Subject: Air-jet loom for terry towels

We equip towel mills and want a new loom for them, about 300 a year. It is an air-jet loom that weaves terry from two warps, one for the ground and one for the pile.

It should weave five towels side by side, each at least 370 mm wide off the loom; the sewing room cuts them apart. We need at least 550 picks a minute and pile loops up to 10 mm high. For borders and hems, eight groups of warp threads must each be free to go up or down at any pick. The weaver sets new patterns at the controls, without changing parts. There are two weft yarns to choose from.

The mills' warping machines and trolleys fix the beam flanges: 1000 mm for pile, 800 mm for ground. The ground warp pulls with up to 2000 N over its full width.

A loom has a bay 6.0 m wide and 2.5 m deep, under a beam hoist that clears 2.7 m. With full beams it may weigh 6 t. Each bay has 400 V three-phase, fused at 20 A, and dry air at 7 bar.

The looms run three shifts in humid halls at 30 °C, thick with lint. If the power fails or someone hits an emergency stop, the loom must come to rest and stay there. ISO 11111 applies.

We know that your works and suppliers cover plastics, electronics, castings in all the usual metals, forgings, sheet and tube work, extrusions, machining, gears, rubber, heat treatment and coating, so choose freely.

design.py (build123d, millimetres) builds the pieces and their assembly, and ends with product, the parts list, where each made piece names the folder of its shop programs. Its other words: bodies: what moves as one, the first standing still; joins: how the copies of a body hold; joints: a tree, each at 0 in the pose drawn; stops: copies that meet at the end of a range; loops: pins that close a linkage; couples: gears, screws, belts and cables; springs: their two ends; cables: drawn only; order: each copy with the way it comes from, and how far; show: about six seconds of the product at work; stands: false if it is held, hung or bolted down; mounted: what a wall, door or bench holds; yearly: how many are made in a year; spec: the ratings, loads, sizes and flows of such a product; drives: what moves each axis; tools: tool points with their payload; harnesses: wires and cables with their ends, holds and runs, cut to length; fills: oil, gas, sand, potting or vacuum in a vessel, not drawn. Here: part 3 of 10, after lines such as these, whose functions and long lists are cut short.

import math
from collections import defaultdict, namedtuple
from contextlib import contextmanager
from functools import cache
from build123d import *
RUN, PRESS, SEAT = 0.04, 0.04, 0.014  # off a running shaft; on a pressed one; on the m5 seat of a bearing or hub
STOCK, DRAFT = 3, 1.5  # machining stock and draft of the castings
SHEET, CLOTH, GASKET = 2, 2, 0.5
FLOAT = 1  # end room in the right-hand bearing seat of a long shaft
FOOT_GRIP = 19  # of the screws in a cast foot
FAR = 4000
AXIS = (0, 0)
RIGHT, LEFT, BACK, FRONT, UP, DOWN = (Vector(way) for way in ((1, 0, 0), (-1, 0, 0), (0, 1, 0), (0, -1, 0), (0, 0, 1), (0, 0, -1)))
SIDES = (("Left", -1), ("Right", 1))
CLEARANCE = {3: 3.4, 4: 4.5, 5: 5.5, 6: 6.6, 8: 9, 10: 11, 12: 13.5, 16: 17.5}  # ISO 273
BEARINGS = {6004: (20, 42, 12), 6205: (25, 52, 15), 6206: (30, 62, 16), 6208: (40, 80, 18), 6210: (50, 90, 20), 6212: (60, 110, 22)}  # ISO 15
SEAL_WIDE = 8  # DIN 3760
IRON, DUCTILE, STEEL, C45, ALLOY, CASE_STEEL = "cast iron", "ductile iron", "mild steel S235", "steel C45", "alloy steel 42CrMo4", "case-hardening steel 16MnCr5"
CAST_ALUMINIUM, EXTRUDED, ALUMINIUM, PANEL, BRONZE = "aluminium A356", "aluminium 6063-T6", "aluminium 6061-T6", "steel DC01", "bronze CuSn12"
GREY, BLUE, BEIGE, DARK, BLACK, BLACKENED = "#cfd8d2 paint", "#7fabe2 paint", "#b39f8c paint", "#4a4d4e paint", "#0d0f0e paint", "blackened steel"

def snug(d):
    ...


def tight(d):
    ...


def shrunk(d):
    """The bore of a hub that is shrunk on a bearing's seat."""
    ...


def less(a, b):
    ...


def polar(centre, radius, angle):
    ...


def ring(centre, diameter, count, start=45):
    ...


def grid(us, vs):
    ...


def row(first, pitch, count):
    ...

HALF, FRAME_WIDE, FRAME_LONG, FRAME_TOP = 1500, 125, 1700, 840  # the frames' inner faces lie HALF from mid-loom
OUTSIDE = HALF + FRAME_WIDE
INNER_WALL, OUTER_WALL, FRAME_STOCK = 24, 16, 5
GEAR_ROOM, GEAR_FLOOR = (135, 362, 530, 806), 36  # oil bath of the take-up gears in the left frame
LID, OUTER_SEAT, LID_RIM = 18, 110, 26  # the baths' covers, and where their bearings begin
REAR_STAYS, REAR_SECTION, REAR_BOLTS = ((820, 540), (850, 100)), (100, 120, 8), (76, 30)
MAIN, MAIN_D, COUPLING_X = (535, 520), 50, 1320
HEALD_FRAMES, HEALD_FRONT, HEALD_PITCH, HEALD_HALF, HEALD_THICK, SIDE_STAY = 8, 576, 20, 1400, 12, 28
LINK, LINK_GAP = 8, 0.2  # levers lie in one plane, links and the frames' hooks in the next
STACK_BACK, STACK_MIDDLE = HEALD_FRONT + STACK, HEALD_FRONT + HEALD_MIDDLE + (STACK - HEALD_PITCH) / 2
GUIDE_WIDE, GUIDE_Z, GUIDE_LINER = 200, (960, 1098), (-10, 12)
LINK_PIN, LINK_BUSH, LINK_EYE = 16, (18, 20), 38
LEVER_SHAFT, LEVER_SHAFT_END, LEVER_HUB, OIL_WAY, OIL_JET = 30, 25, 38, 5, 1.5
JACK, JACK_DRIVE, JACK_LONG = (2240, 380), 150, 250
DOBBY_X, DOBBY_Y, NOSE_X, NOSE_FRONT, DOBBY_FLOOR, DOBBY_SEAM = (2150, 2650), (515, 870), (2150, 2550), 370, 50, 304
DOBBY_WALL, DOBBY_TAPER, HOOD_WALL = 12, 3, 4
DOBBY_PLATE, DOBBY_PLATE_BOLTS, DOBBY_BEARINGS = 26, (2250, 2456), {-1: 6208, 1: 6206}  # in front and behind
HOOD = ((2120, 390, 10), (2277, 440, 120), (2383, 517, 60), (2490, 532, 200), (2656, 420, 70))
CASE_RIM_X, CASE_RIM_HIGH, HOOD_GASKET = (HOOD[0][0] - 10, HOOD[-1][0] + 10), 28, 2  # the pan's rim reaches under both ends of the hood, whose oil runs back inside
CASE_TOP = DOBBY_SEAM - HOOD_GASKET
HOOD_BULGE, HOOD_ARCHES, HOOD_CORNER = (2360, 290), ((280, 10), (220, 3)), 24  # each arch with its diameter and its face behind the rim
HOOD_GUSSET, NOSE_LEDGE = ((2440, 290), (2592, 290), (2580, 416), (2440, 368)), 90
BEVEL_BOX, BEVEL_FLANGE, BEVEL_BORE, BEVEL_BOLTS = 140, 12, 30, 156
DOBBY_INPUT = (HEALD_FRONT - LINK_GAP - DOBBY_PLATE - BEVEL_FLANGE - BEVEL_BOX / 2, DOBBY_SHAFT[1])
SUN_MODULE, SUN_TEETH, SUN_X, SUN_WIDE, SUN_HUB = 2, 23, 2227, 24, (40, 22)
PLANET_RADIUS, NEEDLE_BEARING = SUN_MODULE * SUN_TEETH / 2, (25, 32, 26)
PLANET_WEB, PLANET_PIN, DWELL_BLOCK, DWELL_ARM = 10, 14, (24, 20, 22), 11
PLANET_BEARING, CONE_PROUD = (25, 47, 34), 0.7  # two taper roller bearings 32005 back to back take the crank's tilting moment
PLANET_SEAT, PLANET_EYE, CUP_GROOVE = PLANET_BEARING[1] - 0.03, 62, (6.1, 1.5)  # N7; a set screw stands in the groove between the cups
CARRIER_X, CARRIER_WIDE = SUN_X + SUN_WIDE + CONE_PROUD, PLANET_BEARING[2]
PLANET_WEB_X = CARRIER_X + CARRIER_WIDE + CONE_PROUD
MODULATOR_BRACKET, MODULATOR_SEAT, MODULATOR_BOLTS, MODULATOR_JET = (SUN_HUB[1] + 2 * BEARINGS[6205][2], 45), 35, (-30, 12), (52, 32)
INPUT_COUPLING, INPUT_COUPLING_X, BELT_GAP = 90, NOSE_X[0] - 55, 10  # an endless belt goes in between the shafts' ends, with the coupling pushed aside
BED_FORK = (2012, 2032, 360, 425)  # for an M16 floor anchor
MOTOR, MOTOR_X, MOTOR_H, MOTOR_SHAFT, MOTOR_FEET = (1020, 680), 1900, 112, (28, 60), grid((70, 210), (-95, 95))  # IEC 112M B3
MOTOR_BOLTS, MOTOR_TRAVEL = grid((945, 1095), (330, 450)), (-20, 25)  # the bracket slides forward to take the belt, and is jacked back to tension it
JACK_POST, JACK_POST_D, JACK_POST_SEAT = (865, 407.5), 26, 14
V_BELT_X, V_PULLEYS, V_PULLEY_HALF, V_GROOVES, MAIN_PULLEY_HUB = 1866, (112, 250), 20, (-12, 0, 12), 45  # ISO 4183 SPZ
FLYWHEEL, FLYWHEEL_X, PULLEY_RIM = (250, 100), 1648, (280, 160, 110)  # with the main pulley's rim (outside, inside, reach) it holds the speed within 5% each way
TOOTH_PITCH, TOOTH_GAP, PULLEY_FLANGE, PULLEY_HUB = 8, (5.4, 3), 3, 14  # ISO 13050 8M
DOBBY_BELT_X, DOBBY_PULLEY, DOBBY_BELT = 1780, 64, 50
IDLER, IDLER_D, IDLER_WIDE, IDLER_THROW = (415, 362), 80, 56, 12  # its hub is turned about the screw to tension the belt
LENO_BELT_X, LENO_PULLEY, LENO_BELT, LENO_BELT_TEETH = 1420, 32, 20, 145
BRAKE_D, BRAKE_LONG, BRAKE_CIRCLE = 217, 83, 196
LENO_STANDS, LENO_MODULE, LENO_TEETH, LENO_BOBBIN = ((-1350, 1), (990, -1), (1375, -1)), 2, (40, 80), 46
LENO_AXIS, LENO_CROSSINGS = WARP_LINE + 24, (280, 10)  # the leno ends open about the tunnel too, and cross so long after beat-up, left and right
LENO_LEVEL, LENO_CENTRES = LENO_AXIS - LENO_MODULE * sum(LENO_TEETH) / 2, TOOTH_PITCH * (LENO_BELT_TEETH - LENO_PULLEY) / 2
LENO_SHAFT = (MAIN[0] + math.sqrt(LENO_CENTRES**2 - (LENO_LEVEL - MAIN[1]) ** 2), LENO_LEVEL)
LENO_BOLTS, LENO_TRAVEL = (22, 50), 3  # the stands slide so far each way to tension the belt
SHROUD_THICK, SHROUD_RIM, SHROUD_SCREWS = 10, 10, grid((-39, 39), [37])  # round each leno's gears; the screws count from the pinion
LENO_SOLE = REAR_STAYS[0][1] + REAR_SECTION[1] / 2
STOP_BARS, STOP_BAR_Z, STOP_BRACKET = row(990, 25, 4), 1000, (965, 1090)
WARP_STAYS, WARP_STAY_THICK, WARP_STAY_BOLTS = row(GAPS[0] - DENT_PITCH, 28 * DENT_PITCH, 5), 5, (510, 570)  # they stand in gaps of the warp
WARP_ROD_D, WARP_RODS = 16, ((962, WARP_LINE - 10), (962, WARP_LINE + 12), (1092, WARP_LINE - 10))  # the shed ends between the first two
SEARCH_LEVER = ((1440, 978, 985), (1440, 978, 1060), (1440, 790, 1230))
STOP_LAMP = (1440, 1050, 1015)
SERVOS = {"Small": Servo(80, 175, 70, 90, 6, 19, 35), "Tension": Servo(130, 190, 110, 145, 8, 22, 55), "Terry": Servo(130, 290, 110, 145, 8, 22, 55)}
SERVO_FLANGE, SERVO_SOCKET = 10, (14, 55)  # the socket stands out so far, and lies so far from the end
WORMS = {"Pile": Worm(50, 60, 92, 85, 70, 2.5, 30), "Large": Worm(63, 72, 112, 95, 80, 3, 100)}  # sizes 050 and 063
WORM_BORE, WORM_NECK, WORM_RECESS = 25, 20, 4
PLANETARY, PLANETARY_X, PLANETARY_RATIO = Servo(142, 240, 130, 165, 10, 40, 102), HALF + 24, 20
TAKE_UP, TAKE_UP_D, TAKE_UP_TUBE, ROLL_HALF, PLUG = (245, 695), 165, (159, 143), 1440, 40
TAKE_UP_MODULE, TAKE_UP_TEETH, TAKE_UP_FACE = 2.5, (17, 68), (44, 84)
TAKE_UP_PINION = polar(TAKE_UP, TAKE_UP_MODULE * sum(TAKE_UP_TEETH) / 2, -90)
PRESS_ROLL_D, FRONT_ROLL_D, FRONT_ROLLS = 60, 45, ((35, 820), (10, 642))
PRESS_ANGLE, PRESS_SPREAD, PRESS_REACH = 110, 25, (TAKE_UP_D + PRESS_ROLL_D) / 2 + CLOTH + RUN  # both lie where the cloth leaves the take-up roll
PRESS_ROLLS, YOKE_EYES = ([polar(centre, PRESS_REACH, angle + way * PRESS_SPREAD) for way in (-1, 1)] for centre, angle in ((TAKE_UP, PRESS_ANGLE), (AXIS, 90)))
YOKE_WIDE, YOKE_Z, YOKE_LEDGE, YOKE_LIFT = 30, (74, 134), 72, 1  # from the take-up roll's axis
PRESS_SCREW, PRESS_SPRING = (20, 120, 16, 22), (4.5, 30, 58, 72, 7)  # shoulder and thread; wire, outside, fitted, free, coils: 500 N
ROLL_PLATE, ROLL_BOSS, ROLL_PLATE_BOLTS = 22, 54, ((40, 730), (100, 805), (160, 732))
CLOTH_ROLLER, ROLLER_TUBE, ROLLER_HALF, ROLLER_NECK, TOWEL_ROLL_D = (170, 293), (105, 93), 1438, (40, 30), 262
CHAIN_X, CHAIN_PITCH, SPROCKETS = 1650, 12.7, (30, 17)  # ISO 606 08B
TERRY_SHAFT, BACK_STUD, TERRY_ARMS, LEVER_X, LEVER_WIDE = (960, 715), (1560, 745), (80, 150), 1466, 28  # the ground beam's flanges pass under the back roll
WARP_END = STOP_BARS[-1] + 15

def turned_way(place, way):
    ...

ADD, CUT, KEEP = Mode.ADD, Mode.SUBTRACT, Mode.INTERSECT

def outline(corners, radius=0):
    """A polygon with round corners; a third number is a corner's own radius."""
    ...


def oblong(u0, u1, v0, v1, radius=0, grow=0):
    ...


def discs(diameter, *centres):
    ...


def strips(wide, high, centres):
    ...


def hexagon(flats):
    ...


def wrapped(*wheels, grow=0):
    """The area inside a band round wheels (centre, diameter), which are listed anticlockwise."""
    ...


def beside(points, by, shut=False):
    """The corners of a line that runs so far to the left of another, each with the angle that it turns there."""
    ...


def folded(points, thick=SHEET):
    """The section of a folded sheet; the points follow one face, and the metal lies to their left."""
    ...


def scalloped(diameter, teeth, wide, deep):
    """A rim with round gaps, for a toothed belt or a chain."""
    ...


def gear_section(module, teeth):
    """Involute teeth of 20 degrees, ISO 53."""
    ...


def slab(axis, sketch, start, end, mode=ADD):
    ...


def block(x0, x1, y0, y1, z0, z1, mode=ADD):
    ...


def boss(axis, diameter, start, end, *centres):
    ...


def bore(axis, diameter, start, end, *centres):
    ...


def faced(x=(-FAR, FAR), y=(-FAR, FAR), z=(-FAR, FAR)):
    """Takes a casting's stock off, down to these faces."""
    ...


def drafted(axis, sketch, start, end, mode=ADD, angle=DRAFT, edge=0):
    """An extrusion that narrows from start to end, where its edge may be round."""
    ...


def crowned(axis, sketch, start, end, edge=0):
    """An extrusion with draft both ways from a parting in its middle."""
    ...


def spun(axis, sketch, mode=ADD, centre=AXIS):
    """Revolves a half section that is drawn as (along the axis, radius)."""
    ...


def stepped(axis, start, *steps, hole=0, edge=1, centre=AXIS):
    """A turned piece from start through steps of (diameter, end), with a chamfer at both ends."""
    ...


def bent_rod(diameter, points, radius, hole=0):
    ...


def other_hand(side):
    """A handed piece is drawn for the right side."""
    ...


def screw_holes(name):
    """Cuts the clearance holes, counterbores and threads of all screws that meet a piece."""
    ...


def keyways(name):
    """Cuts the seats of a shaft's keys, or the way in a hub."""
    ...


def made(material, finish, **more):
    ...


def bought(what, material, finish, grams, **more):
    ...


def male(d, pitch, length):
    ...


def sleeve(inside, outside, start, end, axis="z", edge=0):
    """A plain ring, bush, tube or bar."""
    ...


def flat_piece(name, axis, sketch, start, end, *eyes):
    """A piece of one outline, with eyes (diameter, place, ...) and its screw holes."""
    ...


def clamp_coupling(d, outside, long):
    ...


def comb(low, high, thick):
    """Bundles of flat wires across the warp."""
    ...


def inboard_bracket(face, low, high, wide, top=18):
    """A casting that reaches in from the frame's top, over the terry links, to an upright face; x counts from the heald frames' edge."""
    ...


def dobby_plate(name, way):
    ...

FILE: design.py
@made(IRON, DARK)
def make_dobby_front_plate():
    return dobby_plate("Dobby front plate", -1)


@made(IRON, DARK)
def make_dobby_end_plate():
    return dobby_plate("Dobby end plate", 1)


def dobby_plan(inset=0, span=DOBBY_X):
    (x0, x1), (y0, y1), (left, right), front = *((a + inset, b - inset) for a, b in (span, DOBBY_Y, NOSE_X)), NOSE_FRONT + inset
    outer, inner = 32 - inset, 6 + inset
    shoulder = [(x0, y0), (left, y0, inner)] * (x0 < left)
    return outline([(left, front), (right, front), (right, y0, inner), (x1, y0), (x1, y1), (x0, y1), *shoulder], outer)


def dobby_case_casting():
    with BuildPart() as case:
        drafted("z", dobby_plan(), DOBBY_SEAM + STOCK, DOBBY_FLOOR - STOCK, angle=DOBBY_TAPER, edge=12)
        drafted("z", oblong(*NOSE_X, NOSE_FRONT, DOBBY_Y[0] + 40, 36, 6), DOBBY_SEAM + STOCK, DOBBY_SEAM - 80, angle=DOBBY_TAPER, edge=4)
        drafted("z", oblong(NOSE_X[0] + 1, NOSE_X[1] - 1, NOSE_FRONT - 3, DOBBY_Y[0], 30), DOBBY_SEAM + STOCK, NOSE_LEDGE, angle=DOBBY_TAPER, edge=2)
        drafted("z", dobby_plan(-1, CASE_RIM_X), DOBBY_SEAM + STOCK, DOBBY_SEAM - CASE_RIM_HIGH, angle=DOBBY_TAPER, edge=4)
        drafted("z", dobby_plan(DOBBY_WALL - 0.5, CASE_RIM_X), DOBBY_SEAM + STOCK, DOBBY_SEAM - CASE_RIM_HIGH + DOBBY_WALL, CUT, DOBBY_TAPER)
        drafted("z", dobby_plan(DOBBY_WALL), DOBBY_SEAM + STOCK, DOBBY_FLOOR + DOBBY_WALL + STOCK, CUT, DOBBY_TAPER, 4)
    return case.part


def dobby_seats():
    """Milled seats of the two plates on the case's floor."""
    left, right = DOBBY_PLATE_BOLTS[0] - 30, DOBBY_PLATE_BOLTS[-1] + 30
    return (left, right, HEALD_FRONT - 68, HEALD_FRONT + 6), (left, right, STACK_BACK - 6, STACK_BACK + 100)


def rod_window():
    return HEALD_FRONT - 4, STACK_BACK + 12, JACK[1] - JACK_LONG - 24, JACK[1] - JACK_LONG + 50


@made(IRON, BLACK)
def make_dobby_case():
    """An oil pan with a nose for the bevel gearbox; the rods leave over a weir."""
    with BuildPart() as case:
        add(dobby_case_casting())
        faced(z=(DOBBY_FLOOR, CASE_TOP))
        for seat in dobby_seats():
            slab("z", oblong(*seat, 16), DOBBY_FLOOR + DOBBY_WALL, DOBBY_SEAM, CUT)
        slab("x", oblong(*rod_window(), 10), DOBBY_X[0], DOBBY_X[0] + 40, CUT)
        bore("x", 47, NOSE_X[0] - 60, NOSE_X[0] + 30, DOBBY_INPUT)
        screw_holes("Dobby case")
    return case.part


@made("rubber NBR", "black rubber")
def make_hood_gasket():
    """It lies under hood and lid, and its cross strip under the joint between them."""
    with BuildPart() as gasket:
        slab("z", dobby_plan(0, CASE_RIM_X) - dobby_plan(DOBBY_WALL + 1, CASE_RIM_X), 0, HOOD_GASKET)
        block(NOSE_X[0] + 6, NOSE_X[1] - 6, DOBBY_Y[0] - 10, DOBBY_Y[0] + 6, 0, HOOD_GASKET)
        screw_holes("Hood gasket")
    return gasket.part


def hood_form(inset=0, below=0):
    """The hood's outside, or the room so far within it."""
    (x0, x1), (y0, y1), low = (HOOD[0][0], HOOD[-1][0]), DOBBY_Y, DOBBY_SEAM - below
    gusset = outline([less(corner, HOOD_BULGE) for corner, _ in beside(HOOD_GUSSET, inset, True)], 26 - inset)
    ridge = [(x1 + 5, HOOD[-1][1], 0), *HOOD[-2:0:-1], (x0 - 5, HOOD[0][1], 0)]
    crest = [(*point, r and r - math.copysign(inset, turn)) for (point, turn), (_, _, r) in zip(beside([corner[:2] for corner in ridge], inset), ridge)]
    with BuildPart() as form:
        drafted("z", oblong(x0, x1, y0 + 16, y1 - 16, 0, below * math.tan(math.radians(DOBBY_TAPER)) - inset), low, 2 * DOBBY_SEAM, angle=DOBBY_TAPER)
        slab("y", outline([(x1 + 5, low), *crest, (x0 - 5, low)]), y0, y1, KEEP)
        fillet(form.edges().filter_by(lambda edge: edge.center().Z > low + 1 and not (abs((edge % 0).Y) > 0.99 and x0 + 30 < edge.center().X < x1 - 30)), 18 - inset)
        for sketch, face in (*((discs(d - 2 * inset), face) for d, face in HOOD_ARCHES), (gusset, 12)):
            with BuildPart(mode=Mode.PRIVATE) as bulge:
                drafted("y", sketch, 46, inset, angle=10, edge=8 - inset)
            add(Pos(HOOD_BULGE[0], y0 + face, HOOD_BULGE[1]) * Rot(-1, 0, 0) * bulge.part)
        faced(z=(low, FAR))
    return form.part


@made("ABS", "#0d0f0e plastic")
def make_dobby_hood():
    with BuildPart() as hood:
        add(hood_form())
        slab("z", oblong(*CASE_RIM_X, DOBBY_Y[0], DOBBY_Y[1] + 4, HOOD_CORNER), DOBBY_SEAM, DOBBY_SEAM + HOOD_WALL)
        add(hood_form(HOOD_WALL), mode=CUT)
        screw_holes("Dobby hood")
    return hood.part


def lid_form(inset=0):
    with BuildPart() as form:
        drafted("z", oblong(*NOSE_X, NOSE_FRONT, DOBBY_Y[0] + 8, 30 - inset, -14 - inset), DOBBY_SEAM, DOBBY_SEAM + 22 - inset, angle=10, edge=14 - inset)
    return form.part


@made("ABS", "#0d0f0e plastic")
def make_gear_case_lid():
    with BuildPart() as lid:
        add(lid_form())
        slab("z", outline([(NOSE_X[0] - 8, NOSE_FRONT - 8, 36), (NOSE_X[1] + 8, NOSE_FRONT - 8, 36), (NOSE_X[1] + 8, DOBBY_Y[0] - 1), (NOSE_X[0] - 8, DOBBY_Y[0] - 1)]),
             DOBBY_SEAM, DOBBY_SEAM + HOOD_WALL)
        add(lid_form(HOOD_WALL), mode=CUT)
        screw_holes("Gear case lid")
    return lid.part


def dobby_bed_casting():
    """A ribbed sole plate with a flange on the frame and a toe for an anchor."""
    start, top = OUTSIDE - STOCK - 2, DOBBY_FLOOR + STOCK
    with BuildPart() as bed:
        drafted("z", outline([(start, 470, 0), (1985, 470), (1985, 385), (2060, 385), (2060, 590), (2590, 590), (2590, 845), (start, 845, 0)], 16), -STOCK, top)
        drafted("z", oblong(start + 0.5, OUTSIDE + 28, 472, 843, 4), -STOCK, 112)
        for room in ((1675, 2035, 495, 655), (1675, 2035, 675, 822), (2060, 2170, 615, 822), (2220, 2535, 615, 822)):
            drafted("z", oblong(*room, 20), top, 14, CUT, 2, 6)
    return bed.part


@made(IRON, GREY)
def make_dobby_bed():
    with BuildPart() as bed:
        add(dobby_bed_casting())
        faced((OUTSIDE, FAR), z=(0, FAR))
        block(DOBBY_X[0], FAR, 0, FAR, DOBBY_FLOOR, FAR, CUT)
        slab("z", oblong(*BED_FORK, 9), 0, FAR, CUT)
        screw_holes("Dobby bed")
    return bed.part


BEVEL_GEARBOX = "spiral bevel gearbox 140, ratio 2, hollow shafts 30, with output flange, 330 N m, 495 at peak"


def bevel_section(axis, play=-0.05):
    """A hollow shaft with the pitch cone of its gear."""
    end = BEVEL_BOX / 2
    corners = [(-24, 21), (-42, 21), (-58, 29), (-58, 23), (-end, 23)] if axis == "x" else [(end, 23), (29, 23), (29, 58), (21, 42), (21, 23), (5 - end, 23)]
    corners = [(corners[0][0], 0), *corners, (corners[-1][0], 0)]
    return outline(corner for corner, _ in beside(corners, -play))


def bevel_gear(name, axis):
    with BuildPart() as gear:
        spun(axis, bevel_section(axis))
        bore(axis, BEVEL_BORE, -FAR, FAR)
        keyways(name)
        screw_holes(name)
    return gear.part


@bought(BEVEL_GEARBOX, IRON, DARK, 15000)
def make_bevel_gearbox_case():
    half = BEVEL_BOX / 2
    with BuildPart() as case:
        slab("y", oblong(-half, half, -half, half, 6), -half, half)
        slab("y", oblong(-half, half, -half, half, 6), half, half + BEVEL_FLANGE)
        for axis in "xy":
            spun(axis, bevel_section(axis, 0.05), CUT)
        bore("y", 40, -half, half + BEVEL_FLANGE)
        screw_holes("Bevel gearbox case")
    return case.part


@bought(BEVEL_GEARBOX, ALLOY, "steel", 400)
def make_bevel_gearbox_input():
    return bevel_gear("Bevel gearbox input", "x")


@bought(BEVEL_GEARBOX, ALLOY, "steel", 1400)
def make_bevel_gearbox_output():
    return bevel_gear("Bevel gearbox output", "y")


@made(STEEL, BLACKENED)
def make_modulator_bracket():
    """It holds the sun, and squirts oil through the planet's path."""
    (thick, half), (y, z) = MODULATOR_BRACKET, MODULATOR_JET
    back = BEVEL_BOX / 2 + BEVEL_FLANGE
    with BuildPart() as bracket:
        slab("x", outline([(-40, -half, 30), (back, -half), (back, half), (-40, half, 30)]), -thick, 0)
        bore("x", BEARINGS[6205][1], -thick, -SUN_HUB[1])
        bore("x", SUN_HUB[0], -thick, 0)
        bore("z", OIL_WAY, z - 3, half, (-thick / 2, y))
        bore("x", 2 * OIL_JET, -thick / 2, 0, MODULATOR_JET)
        screw_holes("Modulator bracket")
    return bracket.part


@made(ALLOY, "steel")
def make_sun_gear():
    (d, long), (inside, outside, wide) = SUN_HUB, NEEDLE_BEARING
    with BuildPart() as gear:
        stepped("x", 1 - long, (tight(d), 1), edge=0.5)
        slab("x", gear_section(SUN_MODULE, SUN_TEETH), 0, SUN_WIDE)
        block(-long, -2, -d, d, -d, 1 - d / 2, CUT)  # flat for the set screw
        bore("x", inside + 2, -long, 0)
        bore("x", outside, SUN_WIDE - wide, SUN_WIDE)
    return gear.part


@made(ALLOY, "steel")
def make_planet_gear():
    """Shrunk on its crank, it holds the bearing's cones against the web."""
    return flat_piece("Planet gear", "x", gear_section(SUN_MODULE, SUN_TEETH), 1, SUN_WIDE, (shrunk(PLANET_BEARING[0]),))


@bought("drawn cup needle bearing HK2526, 25 x 32 x 26", "bearing steel 100Cr6", "steel", 48)
def make_needle_bearing():
    inside, outside, wide = NEEDLE_BEARING
    return sleeve(snug(inside) + RUN, outside, 0, wide)


@made(ALLOY, "steel")
def make_modulator_shaft():
    with BuildPart() as shaft:
        stepped("x", INPUT_COUPLING_X + BELT_GAP / 2 - CARRIER_X, (snug(NEEDLE_BEARING[0]), 0), (tight(30), CARRIER_WIDE))
        keyways("Modulator shaft")
    return shaft.part


@made(C45, BLACKENED)
def make_planet_carrier():
    planet = (0, -2 * PLANET_RADIUS)
    return flat_piece("Planet carrier", "x", wrapped((AXIS, 60), (planet, PLANET_EYE)), 0, CARRIER_WIDE, (30,), (PLANET_SEAT, planet))


TAPER_BEARINGS = "matched pair of taper roller bearings 32005 X, back to back with spacers, 25 x 47 x 35"


def taper_race(play=0):
    """The section within both rows of rollers."""
    start, end = -CONE_PROUD, CARRIER_WIDE + CONE_PROUD
    return outline([(start, 0), (start, 20 + play), (15, 16.5 + play), (CARRIER_WIDE - 15, 16.5 + play), (end, 20 + play), (end, 0)])


@bought(TAPER_BEARINGS, "bearing steel 100Cr6", "steel", 100)
def make_planet_bearing_cups():
    outside, (wide, deep) = PLANET_BEARING[1], CUP_GROOVE
    with BuildPart() as cups:
        stepped("x", 0, (outside, (CARRIER_WIDE - wide) / 2), (outside - 2 * deep, (CARRIER_WIDE + wide) / 2), (outside, CARRIER_WIDE), edge=0.5)
        spun("x", taper_race(0.05), CUT)
    return cups.part


@bought(TAPER_BEARINGS, "bearing steel 100Cr6", "steel", 150)
def make_planet_bearing_cones():
    with BuildPart() as cones:
        spun("x", taper_race())
        bore("x", PLANET_BEARING[0], -FAR, FAR)
    return cones.part


@made(ALLOY, "steel")
def make_planet_crank():
    """Its pin lies on the planet's pitch circle."""
    pin = (PLANET_RADIUS, 0)
    with BuildPart() as crank:
        boss("x", snug(PLANET_BEARING[0]), SUN_X + 1 - PLANET_WEB_X, 0)
        slab("x", wrapped((AXIS, 38), (pin, 20)), 0, PLANET_WEB)
        boss("x", PLANET_PIN - RUN, PLANET_WEB, PLANET_WEB + DWELL_BLOCK[2], pin)
        keyways("Planet crank")
    return crank.part


@made(BRONZE, "bronze")
def make_dwell_block():
    wide, long, deep = DWELL_BLOCK
    return flat_piece("Dwell block", "x", oblong(RUN - wide / 2, wide / 2 - RUN, -long / 2, long / 2, 3), 0, deep, (PLANET_PIN,))


def dwell_slot():
    return oblong(-DWELL_BLOCK[0] / 2, DWELL_BLOCK[0] / 2, -5 * PLANET_RADIUS, DWELL_BLOCK[1] / 2 + 5 - PLANET_RADIUS, 6.2)


@made(ALLOY, "steel")
def make_dwell_arm():
    """A slotted arm, whose stub is pressed into the bevel gearbox, as its torque reverses at each pick."""
    face = -DWELL_ARM - DWELL_BLOCK[2]
    with BuildPart() as arm:
        slab("x", outline([(-23, -75, 4), (23, -75, 4), (27, 27, 25), (-27, 27, 25)]), face, -LINK_GAP)
        slab("x", dwell_slot(), face, -DWELL_ARM, CUT)
        boss("x", tight(BEVEL_BORE), -LINK_GAP, 45)
        keyways("Dwell arm")
    return arm.part


# ================================================================ Main drive
def motor_bracket_casting():
    seat, end = MOTOR[1] - MOTOR_H, MOTOR_X - OUTSIDE + 240
    with BuildPart() as bracket:
        crowned("y", outline([(-6, 295, 0), (26, 295, 5), (26, seat - 28, 12), (end, seat - 28, 5), (end, seat + 6, 0), (-6, seat + 6, 0)]), -120, 120)
        crowned("y", outline([(10, 305), (40, 305), (end - 30, seat - 40), (end - 30, seat - 10), (10, seat - 10)]), -10, 10)
        drafted("y", strips(60, 80, [(V_BELT_X - OUTSIDE, seat - 10)]), -120, -78, CUT)  # the belt's way
    return bracket.part


@made(IRON, GREY)
def make_motor_bracket():
    with BuildPart() as bracket:
        add(motor_bracket_casting())
        faced((0, FAR), z=(0, MOTOR[1] - MOTOR_H))
        for y, z in MOTOR_BOLTS:
            slab("y", oblong(FOOT_GRIP, 70, z - 22, z + 22, 11), (y - MOTOR[0]) / 2, 2 * (y - MOTOR[0]), CUT)
            slab("x", wrapped(*(((y - MOTOR[0] - way, z), CLEARANCE[12] + 0.5) for way in MOTOR_TRAVEL)), 0, FOOT_GRIP, CUT)
        screw_holes("Motor bracket")
    return bracket.part


@made(STEEL, "zinc steel")
def make_jack_post():
    with BuildPart() as post:
        stepped("x", 3 - OUTER_WALL, (tight(JACK_POST_SEAT), 0), (JACK_POST_D, JACK_POST_D))
        screw_holes("Jack post")
    return post.part


MAIN_MOTOR = "IEC foot motor 112M B3, 4 kW, 1440 rpm, 400/690 V, terminal box at the side"


@bought(MAIN_MOTOR, "aluminium", "#d9d8bd paint", 28400)
def make_main_motor_housing():
    fins = [polar(AXIS, radius, angle + turn) for angle in row(0, 10, 36) for radius, turn in ((94, -2), (110, -1), (110, 1), (94, 2))]
    with BuildPart() as motor:
        slab("x", outline(fins), 25, 220)
        spun("x", outline([(0, 0), (0, 45), (12, 92, 6), (220, 92), (220, 111), (355, 111, 35), (355, 0)]))
        for inner in (25, 45, 65):
            spun("x", oblong(350, 356, inner, inner + 8), CUT)  # the fan's grille
        for way in (-1, 1):
            slab("x", outline([(way * 50, -MOTOR_H), (way * 113, -MOTOR_H), (way * 113, 14 - MOTOR_H), (way * 72, 14 - MOTOR_H), (way * 64, -60), (way * 50, -60)]), 50, 230)
        bore("z", 28, 14 - MOTOR_H, 110, *MOTOR_FEET)
        slab("y", oblong(88, 192, -52, 52, 10), 80, 165)
        boss("z", 24, 90, 118, (113, 0))
        boss("y", 44, -5, 5, (113, 138))
        bore("y", 24, -5, 5, (113, 138))
        bore("x", 30.1, 0, 60)
        screw_holes("Main motor housing")
    return motor.part


@bought(MAIN_MOTOR, C45, "steel", 600)
def make_main_motor_shaft():
    with BuildPart() as shaft:
        stepped("x", -MOTOR_SHAFT[1], (snug(MOTOR_SHAFT[0]), 0), (30, 59.95))
        keyways("Main motor shaft")
        screw_holes("Main motor shaft")
    return shaft.part


def v_grooves(datum):
    rim = datum / 2 + 2
    for x in V_GROOVES:
        spun("x", outline([(x - 4.9, rim), (x - 1.3, rim - 11), (x + 1.3, rim - 11), (x + 4.9, rim)]), CUT)


@made(IRON, "cast iron")
def make_motor_pulley():
    start = MOTOR_X - MOTOR_SHAFT[1] - 1 - V_BELT_X
    with BuildPart() as pulley:
        stepped("x", start, (56, -V_PULLEY_HALF), (V_PULLEYS[0] + 4, V_PULLEY_HALF), (56, start + MOTOR_SHAFT[1]), hole=MOTOR_SHAFT[0])
        v_grooves(V_PULLEYS[0])
        keyways("Motor pulley")
    return pulley.part


def wheel_casting(rim, inside, hub, half, web):
    """A wheel with a rim, a web and a solid hub, parted in its middle; the first three are radii."""
    side = [(half + STOCK, 0), (half + STOCK, hub), (web, hub + 3, 5), (web, inside - 3, 5), (half + STOCK, inside), (half + STOCK, rim + STOCK)]
    with BuildPart() as wheel:
        spun("x", outline([*side, (0, rim + STOCK + 1), *((-x, *rest) for x, *rest in side[::-1])]))
    return wheel.part


def main_pulley_casting():
    """A solid pulley with a heavy rim beyond the shaft's end, parted at the rim's root."""
    (outside, inside, reach), face, grooved = PULLEY_RIM, V_PULLEY_HALF + 3, V_PULLEYS[1] / 2 + 2 + STOCK
    corners = [(-face - STOCK, 0), (-face - STOCK, grooved), (face - STOCK, grooved + 1), (face - STOCK, outside / 2 + STOCK + 2), (reach + STOCK, outside / 2 + STOCK),
               (reach + STOCK, inside / 2 - STOCK), (MAIN_PULLEY_HUB + STOCK, inside / 2 - 2 * STOCK, 6), (MAIN_PULLEY_HUB + STOCK, 0)]
    with BuildPart() as pulley:
        spun("x", outline(corners))
    return pulley.part


@made(IRON, "cast iron")
def make_main_pulley():
    (outside, inside, reach), face = PULLEY_RIM, V_PULLEY_HALF + 3
    with BuildPart() as pulley:
        stepped("x", -face, (V_PULLEYS[1] + 4, face), (outside, reach), hole=shrunk(45))
        bore("x", inside, MAIN_PULLEY_HUB, reach)
        v_grooves(V_PULLEYS[1])
        keyways("Main pulley")
    return pulley.part


@made(C45, BLACKENED)
def make_flywheel():
    with BuildPart() as wheel:
        stepped("x", 0, FLYWHEEL, hole=shrunk(MAIN_D), edge=2)
        keyways("Flywheel")
    return wheel.part


@made(C45, BLACKENED)
def make_pulley_washer():
    return sleeve(CLEARANCE[10], 56, 0, 6)


@made(C45, BLACKENED)
def make_gearbox_washer():
    """It is narrower than a worm wheel's hub, and so clears the gearbox's housing."""
    return sleeve(CLEARANCE[10], 36, 0, 6)


def band(wheels, inside, outside):
    with BuildSketch() as sketch:
        add(wrapped(*wheels, grow=outside))
        add(wrapped(*wheels, grow=inside), mode=CUT)
    return sketch.sketch


@bought("banded V-belt 3 x SPZ, datum length 1600", "rubber", "black rubber", 380)
def make_v_belt():
    wheels = ((AXIS, V_PULLEYS[1]), (less(MOTOR, MAIN), V_PULLEYS[0]))
    with BuildPart() as belt:
        slab("x", band(wheels, 2, 4), -17, 17)
        for x in V_GROOVES:
            slab("x", band(wheels, -5, 2), x - 2.6, x + 2.6)
    return belt.part


def pulley_d(teeth):
    return TOOTH_PITCH * teeth / math.pi - 1.37


def flange_seat(teeth):
    return round(pulley_d(teeth)) - 12


def pulley_ends(wide):
    start = -wide / 2 - 2 - PULLEY_FLANGE
    return start, PULLEY_HUB - start


def pulley_section(teeth):
    return scalloped(pulley_d(teeth), teeth, *TOOTH_GAP)


def toothed_pulley(name, teeth, wide, d):
    start, end = pulley_ends(wide)
    with BuildPart() as pulley:
        stepped("x", start, (flange_seat(teeth) + 2 * PRESS, -start), (flange_seat(teeth) - 2, end), edge=0.5)
        slab("x", pulley_section(teeth), start + PULLEY_FLANGE, -start - PULLEY_FLANGE)
        bore("x", d, start, end)
        keyways(name)
        screw_holes(name)
    return pulley.part


def dobby_pulley(name, d):
    """It has no flanges: the idler guides the belt."""
    start, end = pulley_ends(DOBBY_BELT)
    with BuildPart() as pulley:
        stepped("x", start, (80, end))
        slab("x", pulley_section(DOBBY_PULLEY), start + PULLEY_FLANGE, -start - PULLEY_FLANGE)
        bore("x", d, start, end)
        keyways(name)
    return pulley.part


@made(C45, BLACKENED)
def make_dobby_drive_pulley():
    return dobby_pulley("Dobby drive pulley", 45)


@made(C45, BLACKENED)
def make_dobby_pulley():
    return dobby_pulley("Dobby pulley", 40)


@made(ALUMINIUM, "aluminium")
def make_leno_drive_pulley():
    return toothed_pulley("Leno drive pulley", LENO_PULLEY, LENO_BELT, MAIN_D)


@made(ALUMINIUM, "aluminium")
def make_leno_pulley():
    return toothed_pulley("Leno pulley", LENO_PULLEY, LENO_BELT, 25)


@made(STEEL, "zinc steel")
def make_leno_pulley_flange():
    return sleeve(flange_seat(LENO_PULLEY), flange_seat(LENO_PULLEY) + 24, 0, PULLEY_FLANGE, "x")


def timing_belt(teeth, wide, driven, *idlers):
    with BuildPart() as belt:
        slab("x", band(((AXIS, pulley_d(teeth)), *idlers, (less(driven, MAIN), pulley_d(teeth))), 0, 2.6), -wide / 2, wide / 2)
    return belt.part


@bought("timing belt 8M, 50 wide, carbon cord, endless, 1120 long", "rubber", "black rubber", 260)
def make_dobby_belt():
    return timing_belt(DOBBY_PULLEY, DOBBY_BELT, DOBBY_INPUT, (less(IDLER, MAIN), IDLER_D))


TENSION_ROLLER = "flanged belt tension roller 80 x 56 on sealed ball bearings, with eccentric hub for M12"


def idler_hub_section(play=0):
    half = IDLER_WIDE / 2
    return outline([(-half - 2, 0), (-half - 2, 25 + play), (-10 - play, 25 + play), (-10 - play, 30 + play), (10 + play, 30 + play), (10 + play, 25 + play), (half + 2, 25 + play), (half + 2, 0)])


@bought(TENSION_ROLLER, STEEL, "zinc steel", 800)
def make_idler_hub():
    with BuildPart() as hub:
        spun("x", idler_hub_section())
        slab("x", Pos(0, IDLER_THROW) * hexagon(10), IDLER_WIDE / 2 - 10, IDLER_WIDE, CUT)
        screw_holes("Idler hub")
    return hub.part


@bought(TENSION_ROLLER, STEEL, "steel", 700)
def make_idler_roller():
    with BuildPart() as roller:
        stepped("x", -IDLER_WIDE / 2, (IDLER_D + 14, 2 - IDLER_WIDE / 2), (IDLER_D, IDLER_WIDE / 2 - 2), (IDLER_D + 14, IDLER_WIDE / 2), edge=0.5)
        spun("x", idler_hub_section(0.05), CUT)
    return roller.part


@made(STEEL, BLACKENED)
def make_idler_post():
    return sleeve(CLEARANCE[12], 50, 0, DOBBY_BELT_X - IDLER_WIDE / 2 - 2 - OUTSIDE, "x", 1)


@bought("timing belt 8M, 20 wide, endless, 1160 long", "rubber", "black rubber", 100)
def make_leno_belt():
    return timing_belt(LENO_PULLEY, LENO_BELT, LENO_SHAFT)


@made(ALLOY, BLACKENED)
def make_dobby_input_shaft():
    (start, stop), end = (DOBBY_BELT_X + x - OUTSIDE for x in pulley_ends(DOBBY_BELT)), INPUT_COUPLING_X - BELT_GAP / 2 - OUTSIDE
    with BuildPart() as shaft:
        stepped("x", -BEARINGS[6206][2], (snug(30), 0), (38, 10), (45, start), (snug(40), stop), (36, end - INPUT_COUPLING - 2), (snug(25), end))
        keyways("Dobby input shaft")
    return shaft.part


@bought("rigid clamp coupling, bore 25, 55 x 90, 500 N m", C45, BLACKENED, 1250)
def make_input_coupling():
    return clamp_coupling(25, 55, INPUT_COUPLING)


BRAKE = "spring-applied brake 150 N m, 24 V, 85 W, bore 40, 217 x 83, with varistor"


@bought(BRAKE, STEEL, "zinc steel", 17000)
def make_brake_body():
    with BuildPart() as brake:
        stepped("x", -BRAKE_LONG, (BRAKE_D, 0), hole=84, edge=2)
        bore("x", 170.2, -30.05, -11.95)
        screw_holes("Brake body")
    return brake.part


@bought(BRAKE, STEEL, BLACKENED, 2300)
def make_brake_rotor():
    with BuildPart() as rotor:
        stepped("x", -45, (70, -30), (170, -12), (70, -3), hole=40)
        keyways("Brake rotor")
    return rotor.part


ENCODER = "shaft encoder 80, hollow 25 with clamp ring and spring plate, 2048 a turn, 24 V"


@bought(ENCODER, "aluminium", "aluminium", 480)
def make_encoder_housing():
    with BuildPart() as encoder:
        slab("x", oblong(-58, 58, -24, 24, 8), -1, 0)
        stepped("x", -36, (80, 0))
        bore("x", 36.1, -36, 0)
        screw_holes("Encoder housing")
    return encoder.part


@bought(ENCODER, "stainless steel 304", "steel", 150)
def make_encoder_hub():
    with BuildPart() as hub:
        stepped("x", -46, (44, -36.05), (36, -1), hole=25)
        block(-46, -37, -0.5, 0.5, 0, 22, CUT)
    return hub.part


# ================================================================ Leno and warp stop
def leno_stand_casting():
    side = [(20, LENO_SOLE - STOCK - 1, 0), (20, LENO_LEVEL - 80), (48, LENO_LEVEL - 30, 40), (48, LENO_LEVEL + 55, 40), (18, LENO_AXIS + 20)]
    with BuildPart() as piece:
        drafted("x", outline([*side, *((-y, *rest) for y, *rest in side[::-1])], 16), -LEVER_WIDE - STOCK, STOCK)
        drafted("x", oblong(-18, 18, LENO_SOLE - STOCK - 0.5, LENO_SOLE + 24, 3), -STOCK, 66)
    return piece.part

@made(IRON, GREY)
def make_leno_stand():
    with BuildPart() as piece:
        add(leno_stand_casting())
        faced((-LEVER_WIDE, FAR), z=(LENO_SOLE, FAR))
        block(0, FAR, -FAR, FAR, LENO_SOLE + 100, FAR, CUT)
        block(8, FAR, -FAR, FAR, LENO_SOLE + FOOT_GRIP, FAR, CUT)
        for d, deep, z in ((52, 15, LENO_SHAFT[1]), (44, LEVER_WIDE, LENO_SHAFT[1]), (LINK_PIN, LEVER_WIDE, LENO_AXIS)):
            bore("x", d, -deep, 0, (0, z))
        for x in LENO_BOLTS:
            slab("z", wrapped(*(((x, way * LENO_TRAVEL), CLEARANCE[10]) for way in (-1, 1))), LENO_SOLE, LENO_SOLE + FOOT_GRIP, CUT)
        screw_holes("Leno stand")
    return piece.part


@made(C45, "steel")
def make_leno_shaft():
    (left, _), (right, _), _ = LENO_STANDS
    with BuildPart() as shaft:
        stepped("x", left - 15, (snug(25), left + 26), (30, right - 26), (snug(25), LENO_BELT_X + pulley_ends(LENO_BELT)[1]))
        keyways("Leno shaft")
    return shaft.part


@made(C45, "steel")
def make_leno_pinion():
    with BuildPart() as pinion:
        stepped("x", 0, (33, 1), (42, 26), edge=0.3)
        slab("x", gear_section(LENO_MODULE, LENO_TEETH[0]), 1, 8)
        bore("x", 25, 0, 26)
        keyways("Leno pinion")
    return pinion.part


@made(C45, "steel")
def make_leno_wheel():
    """It carries two bobbins round each other, whose yarns bind the weft's end. The bobbins have no planet gears"""
    return flat_piece("Leno wheel", "x", gear_section(LENO_MODULE, LENO_TEETH[1]), LINK_GAP, LINK_GAP + LINK, (LINK_BUSH[1],))


def leno_gear_rooms():
    """The circles that clear the tips of pinion and wheel."""
    return [(centre, LENO_MODULE * (teeth + 4)) for centre, teeth in zip((AXIS, (0, LENO_AXIS - LENO_LEVEL)), LENO_TEETH)]


@made(ALUMINIUM, "aluminium")
def make_leno_shroud():
    """It runs round both gears, fills their nips and lies over their teeth; the bobbins run in its window."""
    pinion, wheel = rooms = leno_gear_rooms()
    with BuildPart() as shroud:
        add(flat_piece("Leno shroud", "x", wrapped(*rooms, grow=SHROUD_RIM), 0, SHROUD_THICK + SHEET, (46, pinion[0]), (2 * LENO_BOBBIN + 58, wheel[0])))
        for centre, d in rooms:
            bore("x", d, 0, SHROUD_THICK, centre)
    return shroud.part


BOBBIN_HOLDER = "leno bobbin holder with stud M6, drag brake, yarn eye and full bobbin 54 x 33"


@bought(BOBBIN_HOLDER, C45, "steel", 30, threads=male(6, 1, 7))
def make_leno_spindle():
    with BuildPart() as spindle:
        stepped("z", -7, (6, 0), (20, 1), (8, 34.1), (18, 38), edge=0.5)
        slab("z", wrapped((AXIS, 14), ((31, 0), 8)), 35, 37)
        bore("z", 3, 35, 37, (31, 0))
        slab("z", hexagon(5), 35, 38, CUT)
    return spindle.part


@bought(BOBBIN_HOLDER, "PA6", "red plastic", 55)
def make_leno_bobbin():
    with BuildPart() as bobbin:
        stepped("z", 1.05, (54, 4), (48, 31), (54, 34.05), hole=8.1, edge=0.5)
    return bobbin.part


def stop_bracket_casting():
    return inboard_bracket(0, GUIDE_Z[0] - 5, STOP_LAMP[2] + STOCK + 1, STOP_BRACKET[1] - STOP_BRACKET[0], 62)


@made(IRON, GREY)
def make_stop_bracket():
    with BuildPart() as bracket:
        add(stop_bracket_casting())
        faced((0, FAR), z=(FRAME_TOP, STOP_LAMP[2]))
        bore("x", 10, 0, 12, *[(y - sum(STOP_BRACKET) / 2, STOP_BAR_Z) for y in STOP_BARS])
        screw_holes("Stop bracket")
    return bracket.part


@made(STEEL, "chrome")
def make_warp_stay():
    """An angle on the rear stay, whose head reaches over the terry shaft and carries the warp rods and the contact bars."""
    half, face, foot, neck = WARP_STAY_THICK / 2, REAR_STAYS[0][0] + REAR_SECTION[0] / 2, WARP_STAY_BOLTS[0] - 18, TERRY_SHAFT[1] + 65
    (front, low), _, (back, _) = WARP_RODS
    head = [(face + 14, neck - 40, 0), (face + 33, neck - 40, 0), (face + 62, neck, 20), (back + 16, low - 40, 20), (back + 16, low + 4), (WARP_END - 2, low + 4),
            (WARP_END - 2, STOP_BAR_Z + 10), (front - 16, STOP_BAR_Z + 10), (front - 16, low - 60, 20), (face + 14, neck + 20, 10)]
    with BuildPart() as stay:
        slab("z", folded([(-half, face + 33), (-half, face), (45, face)], WARP_STAY_THICK), foot, neck - 40)
        slab("x", outline(head, 2), -half, half)
        slab("x", strips(4 + LINK_GAP, 40, grid(STOP_BARS, [STOP_BAR_Z + 10])), -half, half, CUT)
        bore("x", WARP_ROD_D + LINK_GAP, -half, half, *WARP_RODS)
        screw_holes("Warp stay")
    return stay.part


@made(STEEL, "chrome")
def make_warp_rod():
    """The warp lies still on these rods where it carries the drop wires."""
    return sleeve(0, WARP_ROD_D, WARP_STAYS[0] - 12, WARP_STAYS[-1] + 12, "x")


@bought("warp stop contact bar 2820 x 20 x 4 with 1100 drop wires, 24 V", "stainless steel 304", "#33352e paint", 4200)
def make_drop_wire_bar():
    with BuildPart() as bar:
        block(-HEALD_HALF, HEALD_HALF, -2, 2, -10, 10)
        for hand in (-1, 1):
            boss("x", 10, hand * (HEALD_HALF - 10), hand * (HEALD_HALF + 10))
        comb(-100, 0, 4)
    return bar.part


@made(STEEL, "brass")
def make_search_lever():
    with BuildPart() as lever:
        bent_rod(12, [less(point, SEARCH_LEVER[0]) for point in SEARCH_LEVER], 30)
    return lever.part


@bought("ball knob 34, push-on, bore 12", "bakelite", "black plastic", 26)
def make_ball_knob():
    with BuildPart() as knob:
        Sphere(17)
        bore("z", 12, -17, 0)
    return knob.part


@bought("signal lamp 44, red, 24 V, 2 W, stud M8", "PC", "#a01818 plastic", 110, threads=male(8, 1.25, 12))
def make_warp_stop_lamp():
    with BuildPart() as lamp:
        spun("z", outline([(-12, 0), (-12, 4), (0, 4), (0, 22), (26, 22), (26, 18), (70, 16, 14), (70, 0)]))
    return lamp.part


# ================================================================ Servos and their gearboxes
def square(size, radius):
    return oblong(-size / 2, size / 2, -size / 2, size / 2, radius)


def servo_housing(kind):
    size = SERVOS[kind]
    with BuildPart() as housing:
        slab("z", square(size.flange, 4), 0, SERVO_FLANGE)
        slab("z", square(size.flange, size.flange / 4), SERVO_FLANGE, size.long - 30)
        bore("z", 2.4 * size.screw, SERVO_FLANGE, size.long, *ring(AXIS, size.circle, 4))
        stepped("z", size.long - 32, (0.7 * size.flange, size.long), edge=2)
        boss("z", size.spigot, -3, 0)
        boss("y", 26, 0, size.flange / 2 + SERVO_SOCKET[0], (0, size.long - SERVO_SOCKET[1]))
        bore("z", size.shaft + 0.1, -3, 30)
        screw_holes(f"{kind} servo housing")
    return housing.part


def servo_shaft(kind):
    return sleeve(0, SERVOS[kind].shaft, -SERVOS[kind].reach, 29.95, edge=1)


SMALL_SERVO = "servo motor 0.75 kW, 400 V, 2.4 N m, 3000 rpm, flange 80, with encoder and brake of 2.4 N m"
TENSION_SERVO = "servo motor 1.5 kW, 400 V, 7.2 N m, 2000 rpm, flange 130, with encoder and brake"
TERRY_SERVO = "servo motor 3 kW, 400 V, 14.3 N m, 2000 rpm, flange 130, with encoder and brake"


@bought(SMALL_SERVO, "aluminium", BLACK, 3450)
def make_small_servo_housing():
    return servo_housing("Small")


@bought(SMALL_SERVO, C45, "steel", 150)
def make_small_servo_shaft():
    return servo_shaft("Small")


@bought(TENSION_SERVO, "aluminium", BLACK, 8350)
def make_tension_servo_housing():
    return servo_housing("Tension")


@bought(TENSION_SERVO, C45, "steel", 250)
def make_tension_servo_shaft():
    return servo_shaft("Tension")


@bought(TERRY_SERVO, "aluminium", BLACK, 14150)
def make_terry_servo_housing():
    return servo_housing("Terry")


@bought(TERRY_SERVO, C45, "steel", 250)
def make_terry_servo_shaft():
    return servo_shaft("Terry")


def worm_wheel_section(size, play=0):
    middle, hub, rim = size.wide / 2, 20 + play, size.centres - 15.5 + play
    return outline([(0, 0), (0, hub), (middle - 10 - play, hub), (middle - 10 - play, rim), (middle + 10 + play, rim), (middle + 10 + play, hub), (size.wide, hub), (size.wide, 0)])


def worm_housing(kind):
    """The wheel turns about z, the worm about x."""
    size, servo = WORMS[kind], SERVOS["Small"]
    worm, end = (size.centres, size.wide / 2), size.half + WORM_NECK
    with BuildPart() as housing:
        slab("z", oblong(-size.half, size.half, -size.half, size.centres + 34, 14), size.proud, size.wide - size.proud)
        boss("z", size.spigot - RUN, 0, size.wide)
        slab("x", Pos(*worm) * square(servo.flange, 4), size.half - 14, end)
        spun("z", worm_wheel_section(size, 0.05), CUT)
        bore("x", 30.1, -20, end, worm)
        bore("x", servo.spigot, end - 4, end, worm)
        screw_holes(f"{kind} worm housing")
    return housing.part


def worm_wheel(kind):
    with BuildPart() as wheel:
        spun("z", worm_wheel_section(WORMS[kind]))
        bore("z", WORM_BORE, 0, WORMS[kind].wide)
        keyways(f"{kind} worm wheel")
    return wheel.part


def input_hub(d, long, servo):
    """The input of a gearbox, which clamps a servo's shaft."""
    with BuildPart() as hub:
        boss("z", d, -long, -4)
        bore("z", servo.shaft, -servo.reach - 1, 0)
        block(0, d, -0.75, 0.75, -servo.reach - 1, 0, CUT)
    return hub.part


PILE_WORM = "worm gearbox 050, ratio 30, hollow shaft 25, input with clamp ring, 64 N m"
LARGE_WORM = "worm gearbox 063, ratio 100, self-locking, hollow shaft 25, input with clamp ring, 120 N m"
PLANETARY_GEARBOX = "planetary gearbox 142, ratio 20, shaft 40, input with clamp ring, 450 N m"


@bought(PILE_WORM, "aluminium", "aluminium", 2300)
def make_pile_worm_housing():
    return worm_housing("Pile")


@bought(PILE_WORM, "bronze", "steel", 850)
def make_pile_worm_wheel():
    return worm_wheel("Pile")


@bought(PILE_WORM, CASE_STEEL, "steel", 400)
def make_pile_worm():
    return input_hub(30, WORMS["Pile"].half + WORM_NECK + 19.95, SERVOS["Small"])


@bought(LARGE_WORM, "aluminium", "aluminium", 4200)
def make_large_worm_housing():
    return worm_housing("Large")


@bought(LARGE_WORM, "bronze", "steel", 1500)
def make_large_worm_wheel():
    return worm_wheel("Large")


@bought(LARGE_WORM, CASE_STEEL, "steel", 500)
def make_large_worm():
    return input_hub(30, WORMS["Large"].half + WORM_NECK + 19.95, SERVOS["Small"])


@bought(PLANETARY_GEARBOX, STEEL, "steel", 17000)
def make_planetary_housing():
    size, servo = PLANETARY, SERVOS["Terry"]
    with BuildPart() as housing:
        stepped("z", -8, (size.spigot, 0), (size.flange - 2, size.long))
        slab("z", square(size.flange, 6), 0, 15)
        slab("z", square(size.flange, 6), size.long - 40, size.long)
        bore("z", size.shaft + 0.1, -8, size.long)
        bore("z", 60.1, 29.95, 60.05)
        bore("z", servo.spigot, size.long - 4, size.long)
        screw_holes("Planetary housing")
    return housing.part


@bought(PLANETARY_GEARBOX, ALLOY, "steel", 2800)
def make_planetary_shaft():
    with BuildPart() as shaft:
        stepped("z", -PLANETARY.reach, (snug(PLANETARY.shaft), 30), (60, 60), (PLANETARY.shaft, 150))
        keyways("Planetary shaft")
    return shaft.part


@bought(PLANETARY_GEARBOX, ALLOY, "steel", 700)
def make_planetary_hub():
    return input_hub(PLANETARY.shaft, PLANETARY.long - 150.1, SERVOS["Terry"])


# ================================================================ Take-up
def plug_d(tube):
    return tube[1] + 2


def roll_tube(tube, half, seat=PLUG):
    """A tube that is bored at both ends."""
    with BuildPart() as roll:
        stepped("x", -half, (tube[0], half), hole=tube[1])
        for hand in (-1, 1):
            bore("x", plug_d(tube), hand * (half - seat), hand * half)
    return roll.part


def journal(name, tube, *steps, seat=PLUG):
    """A plug for a tube's end, which lies at x = 0."""
    with BuildPart() as piece:
        stepped("x", -seat, (plug_d(tube) + 2 * PRESS, 0), *steps)
        keyways(name)
        screw_holes(name)
    return piece.part


def even_shaft(name, *steps):
    """A shaft that is alike both ways; the steps (diameter, end) go outward from its middle."""
    with BuildPart() as shaft:
        stepped("x", -steps[-1][1], *((d, -end) for (d, _), (_, end) in zip(steps[::-1], steps[-2::-1])), *steps)
        keyways(name)
    return shaft.part


@made(STEEL, "steel")
def make_take_up_roll():
    return roll_tube(TAKE_UP_TUBE, ROLL_HALF)


@bought("roller covering, rubber strip 50 x 3, wound on", "rubber", "#14502f rubber", 5000)
def make_take_up_grip():
    return sleeve(TAKE_UP_TUBE[0], TAKE_UP_D, 10 - ROLL_HALF, ROLL_HALF - 10, "x")


def take_up_journal(side, end):
    return journal(f"{side} take-up journal", TAKE_UP_TUBE, (TAKE_UP_TUBE[0], 4), (50, HALF + SEAL_WIDE - ROLL_HALF), (snug(40), end - ROLL_HALF))


@made(DUCTILE, "steel")
def make_left_take_up_journal():
    return take_up_journal("Left", HALF + TAKE_UP_FACE[1] - 1)


@made(DUCTILE, "steel")
def make_right_take_up_journal():
    return take_up_journal("Right", CHAIN_X + 19)


@made(ALLOY, "steel")
def make_take_up_gear():
    start, end = TAKE_UP_FACE
    with BuildPart() as gear:
        stepped("x", SEAL_WIDE + BEARINGS[6208][2], (52, GEAR_FLOOR), (70, end))
        slab("x", gear_section(TAKE_UP_MODULE, TAKE_UP_TEETH[1]), start, end)
        bore("x", 40, 0, end)
        keyways("Take-up gear")
    return gear.part


@made(ALLOY, "steel")
def make_take_up_pinion():
    face = FRAME_WIDE + LID
    with BuildPart() as pinion:
        stepped("x", GEAR_FLOOR - 15, (snug(25), GEAR_FLOOR), (30, face - WORMS["Large"].proud), (WORM_BORE - RUN / 2, face + WORMS["Large"].wide - WORMS["Large"].proud - 1))
        slab("x", gear_section(TAKE_UP_MODULE, TAKE_UP_TEETH[0]), *TAKE_UP_FACE)
        keyways("Take-up pinion")
        screw_holes("Take-up pinion")
    return pinion.part


def gear_cover_casting():
    with BuildPart() as piece:
        drafted("x", oblong(*GEAR_ROOM, 30, LID_RIM - 2), STOCK, -LID - STOCK)
    return piece.part


@made(IRON, GREY)
def make_gear_cover():
    with BuildPart() as cover:
        add(gear_cover_casting())
        faced((-LID, -GASKET))
        bore("x", 47, -LID, 0, TAKE_UP_PINION)
        screw_holes("Gear cover")
    return cover.part


def idler(name, d):
    return even_shaft(name, (d, ROLL_HALF), (26, HALF - ROLL_BOSS), (snug(20), HALF - ROLL_BOSS + BEARINGS[6004][2]))


@made(C45, "chrome")
def make_press_roll():
    return idler("Press roll", PRESS_ROLL_D)


@made(C45, "chrome")
def make_front_roll():
    return idler("Front roll", FRONT_ROLL_D)


def roll_plate_casting(side):
    """It has bosses for the front rolls, and a ledge under the press rolls' yoke."""
    with BuildPart() as plate:
        drafted("x", outline([(-28, 606), (50, 606), (100, 712), (200, 712), (216, 730), (284, 742), (284, 844), (2, 856)], 12), STOCK, -ROLL_PLATE)
        drafted("x", discs(60, *FRONT_ROLLS), -ROLL_PLATE, -ROLL_BOSS - STOCK)
        drafted("x", Pos(*TAKE_UP) * Rot(0, 0, PRESS_ANGLE - 90) * oblong(-24, 24, YOKE_LEDGE - 26, YOKE_LEDGE + STOCK + 1, 3), -ROLL_PLATE, -ROLL_BOSS - STOCK)
        other_hand(side)
    return plate.part


def yoke_place(x=0):
    """Its z points from the take-up roll's axis between the press rolls."""
    return Pos(x, *TAKE_UP) * Rot(PRESS_ANGLE - 90, 0, 0)


def roll_plate(side):
    hand = dict(SIDES)[side]
    with BuildPart() as plate:
        add(roll_plate_casting(side))
        faced((0, -hand * ROLL_BOSS))
        for d, deep in ((42, 12 + FLOAT * (hand > 0)), (36, 15)):
            bore("x", d, -hand * ROLL_BOSS, hand * (deep - ROLL_BOSS), *FRONT_ROLLS)
        extrude(yoke_place() * Pos(0, 0, YOKE_LEDGE) * oblong(-hand * ROLL_PLATE, -hand * ROLL_BOSS, -30, 30), 2 * STOCK, turned_way(yoke_place(), UP), mode=CUT)
        screw_holes(f"{side} roll plate")
    return plate.part


@made(IRON, GREY)
def make_left_roll_plate():
    return roll_plate("Left")


@made(IRON, GREY)
def make_right_roll_plate():
    return roll_plate("Right")


@made(C45, BLACKENED)
def make_press_yoke():
    """It carries one end of both press rolls, and slides on a screw's shoulder."""
    with BuildPart() as yoke:
        slab("x", oblong(-78, 78, *YOKE_Z, 24), -YOKE_WIDE / 2, YOKE_WIDE / 2)
        for d, deep in ((42, 12 + FLOAT / 2), (36, 15)):
            bore("x", d, -YOKE_WIDE / 2, deep - YOKE_WIDE / 2, *YOKE_EYES)
        bore("z", PRESS_SCREW[0], *YOKE_Z)
    return yoke.part


@bought("shoulder screw ISO 7379, 20 x 120, M16", ALLOY, BLACKENED, 390, threads=male(PRESS_SCREW[2], 2, PRESS_SCREW[3]))
def make_press_screw():
    """Screwed home, it loads the spring; backed off, it frees the rolls for threading."""
    d, long, thread, deep = PRESS_SCREW
    with BuildPart() as screw:
        stepped("z", -deep, (thread, 0), (d - RUN, long), (30, long + 14))
        slab("z", hexagon(10), long + 6, long + 14, CUT)
    return screw.part


def coil_spring(wire, outside, fitted, *_):
    return sleeve(outside - 2 * wire, outside, 0, fitted)


@made("spring steel", "steel")
def make_press_spring():
    return coil_spring(*PRESS_SPRING)


@made(ALUMINIUM, "aluminium")
def make_cloth_roller():
    return roll_tube(ROLLER_TUBE, ROLLER_HALF)


@made(C45, "steel")
def make_roller_journal():
    return journal("Roller journal", ROLLER_TUBE, (ROLLER_NECK[0] - 2 * RUN, ROLLER_NECK[1]))


def open_seat():
    """A seat for the roller's neck, open upward."""
    return wrapped((AXIS, ROLLER_NECK[0]), ((0, 100), ROLLER_NECK[0]))


@made(C45, "brass")
def make_roller_socket():
    with BuildPart() as socket:
        stepped("x", 1, (ROLLER_TUBE[0], HALF - ROLLER_HALF - 2), hole=30, edge=2)
        slab("x", open_seat(), 0, ROLLER_NECK[1] + 1, CUT)
        keyways("Roller socket")
        screw_holes("Roller socket")
    return socket.part
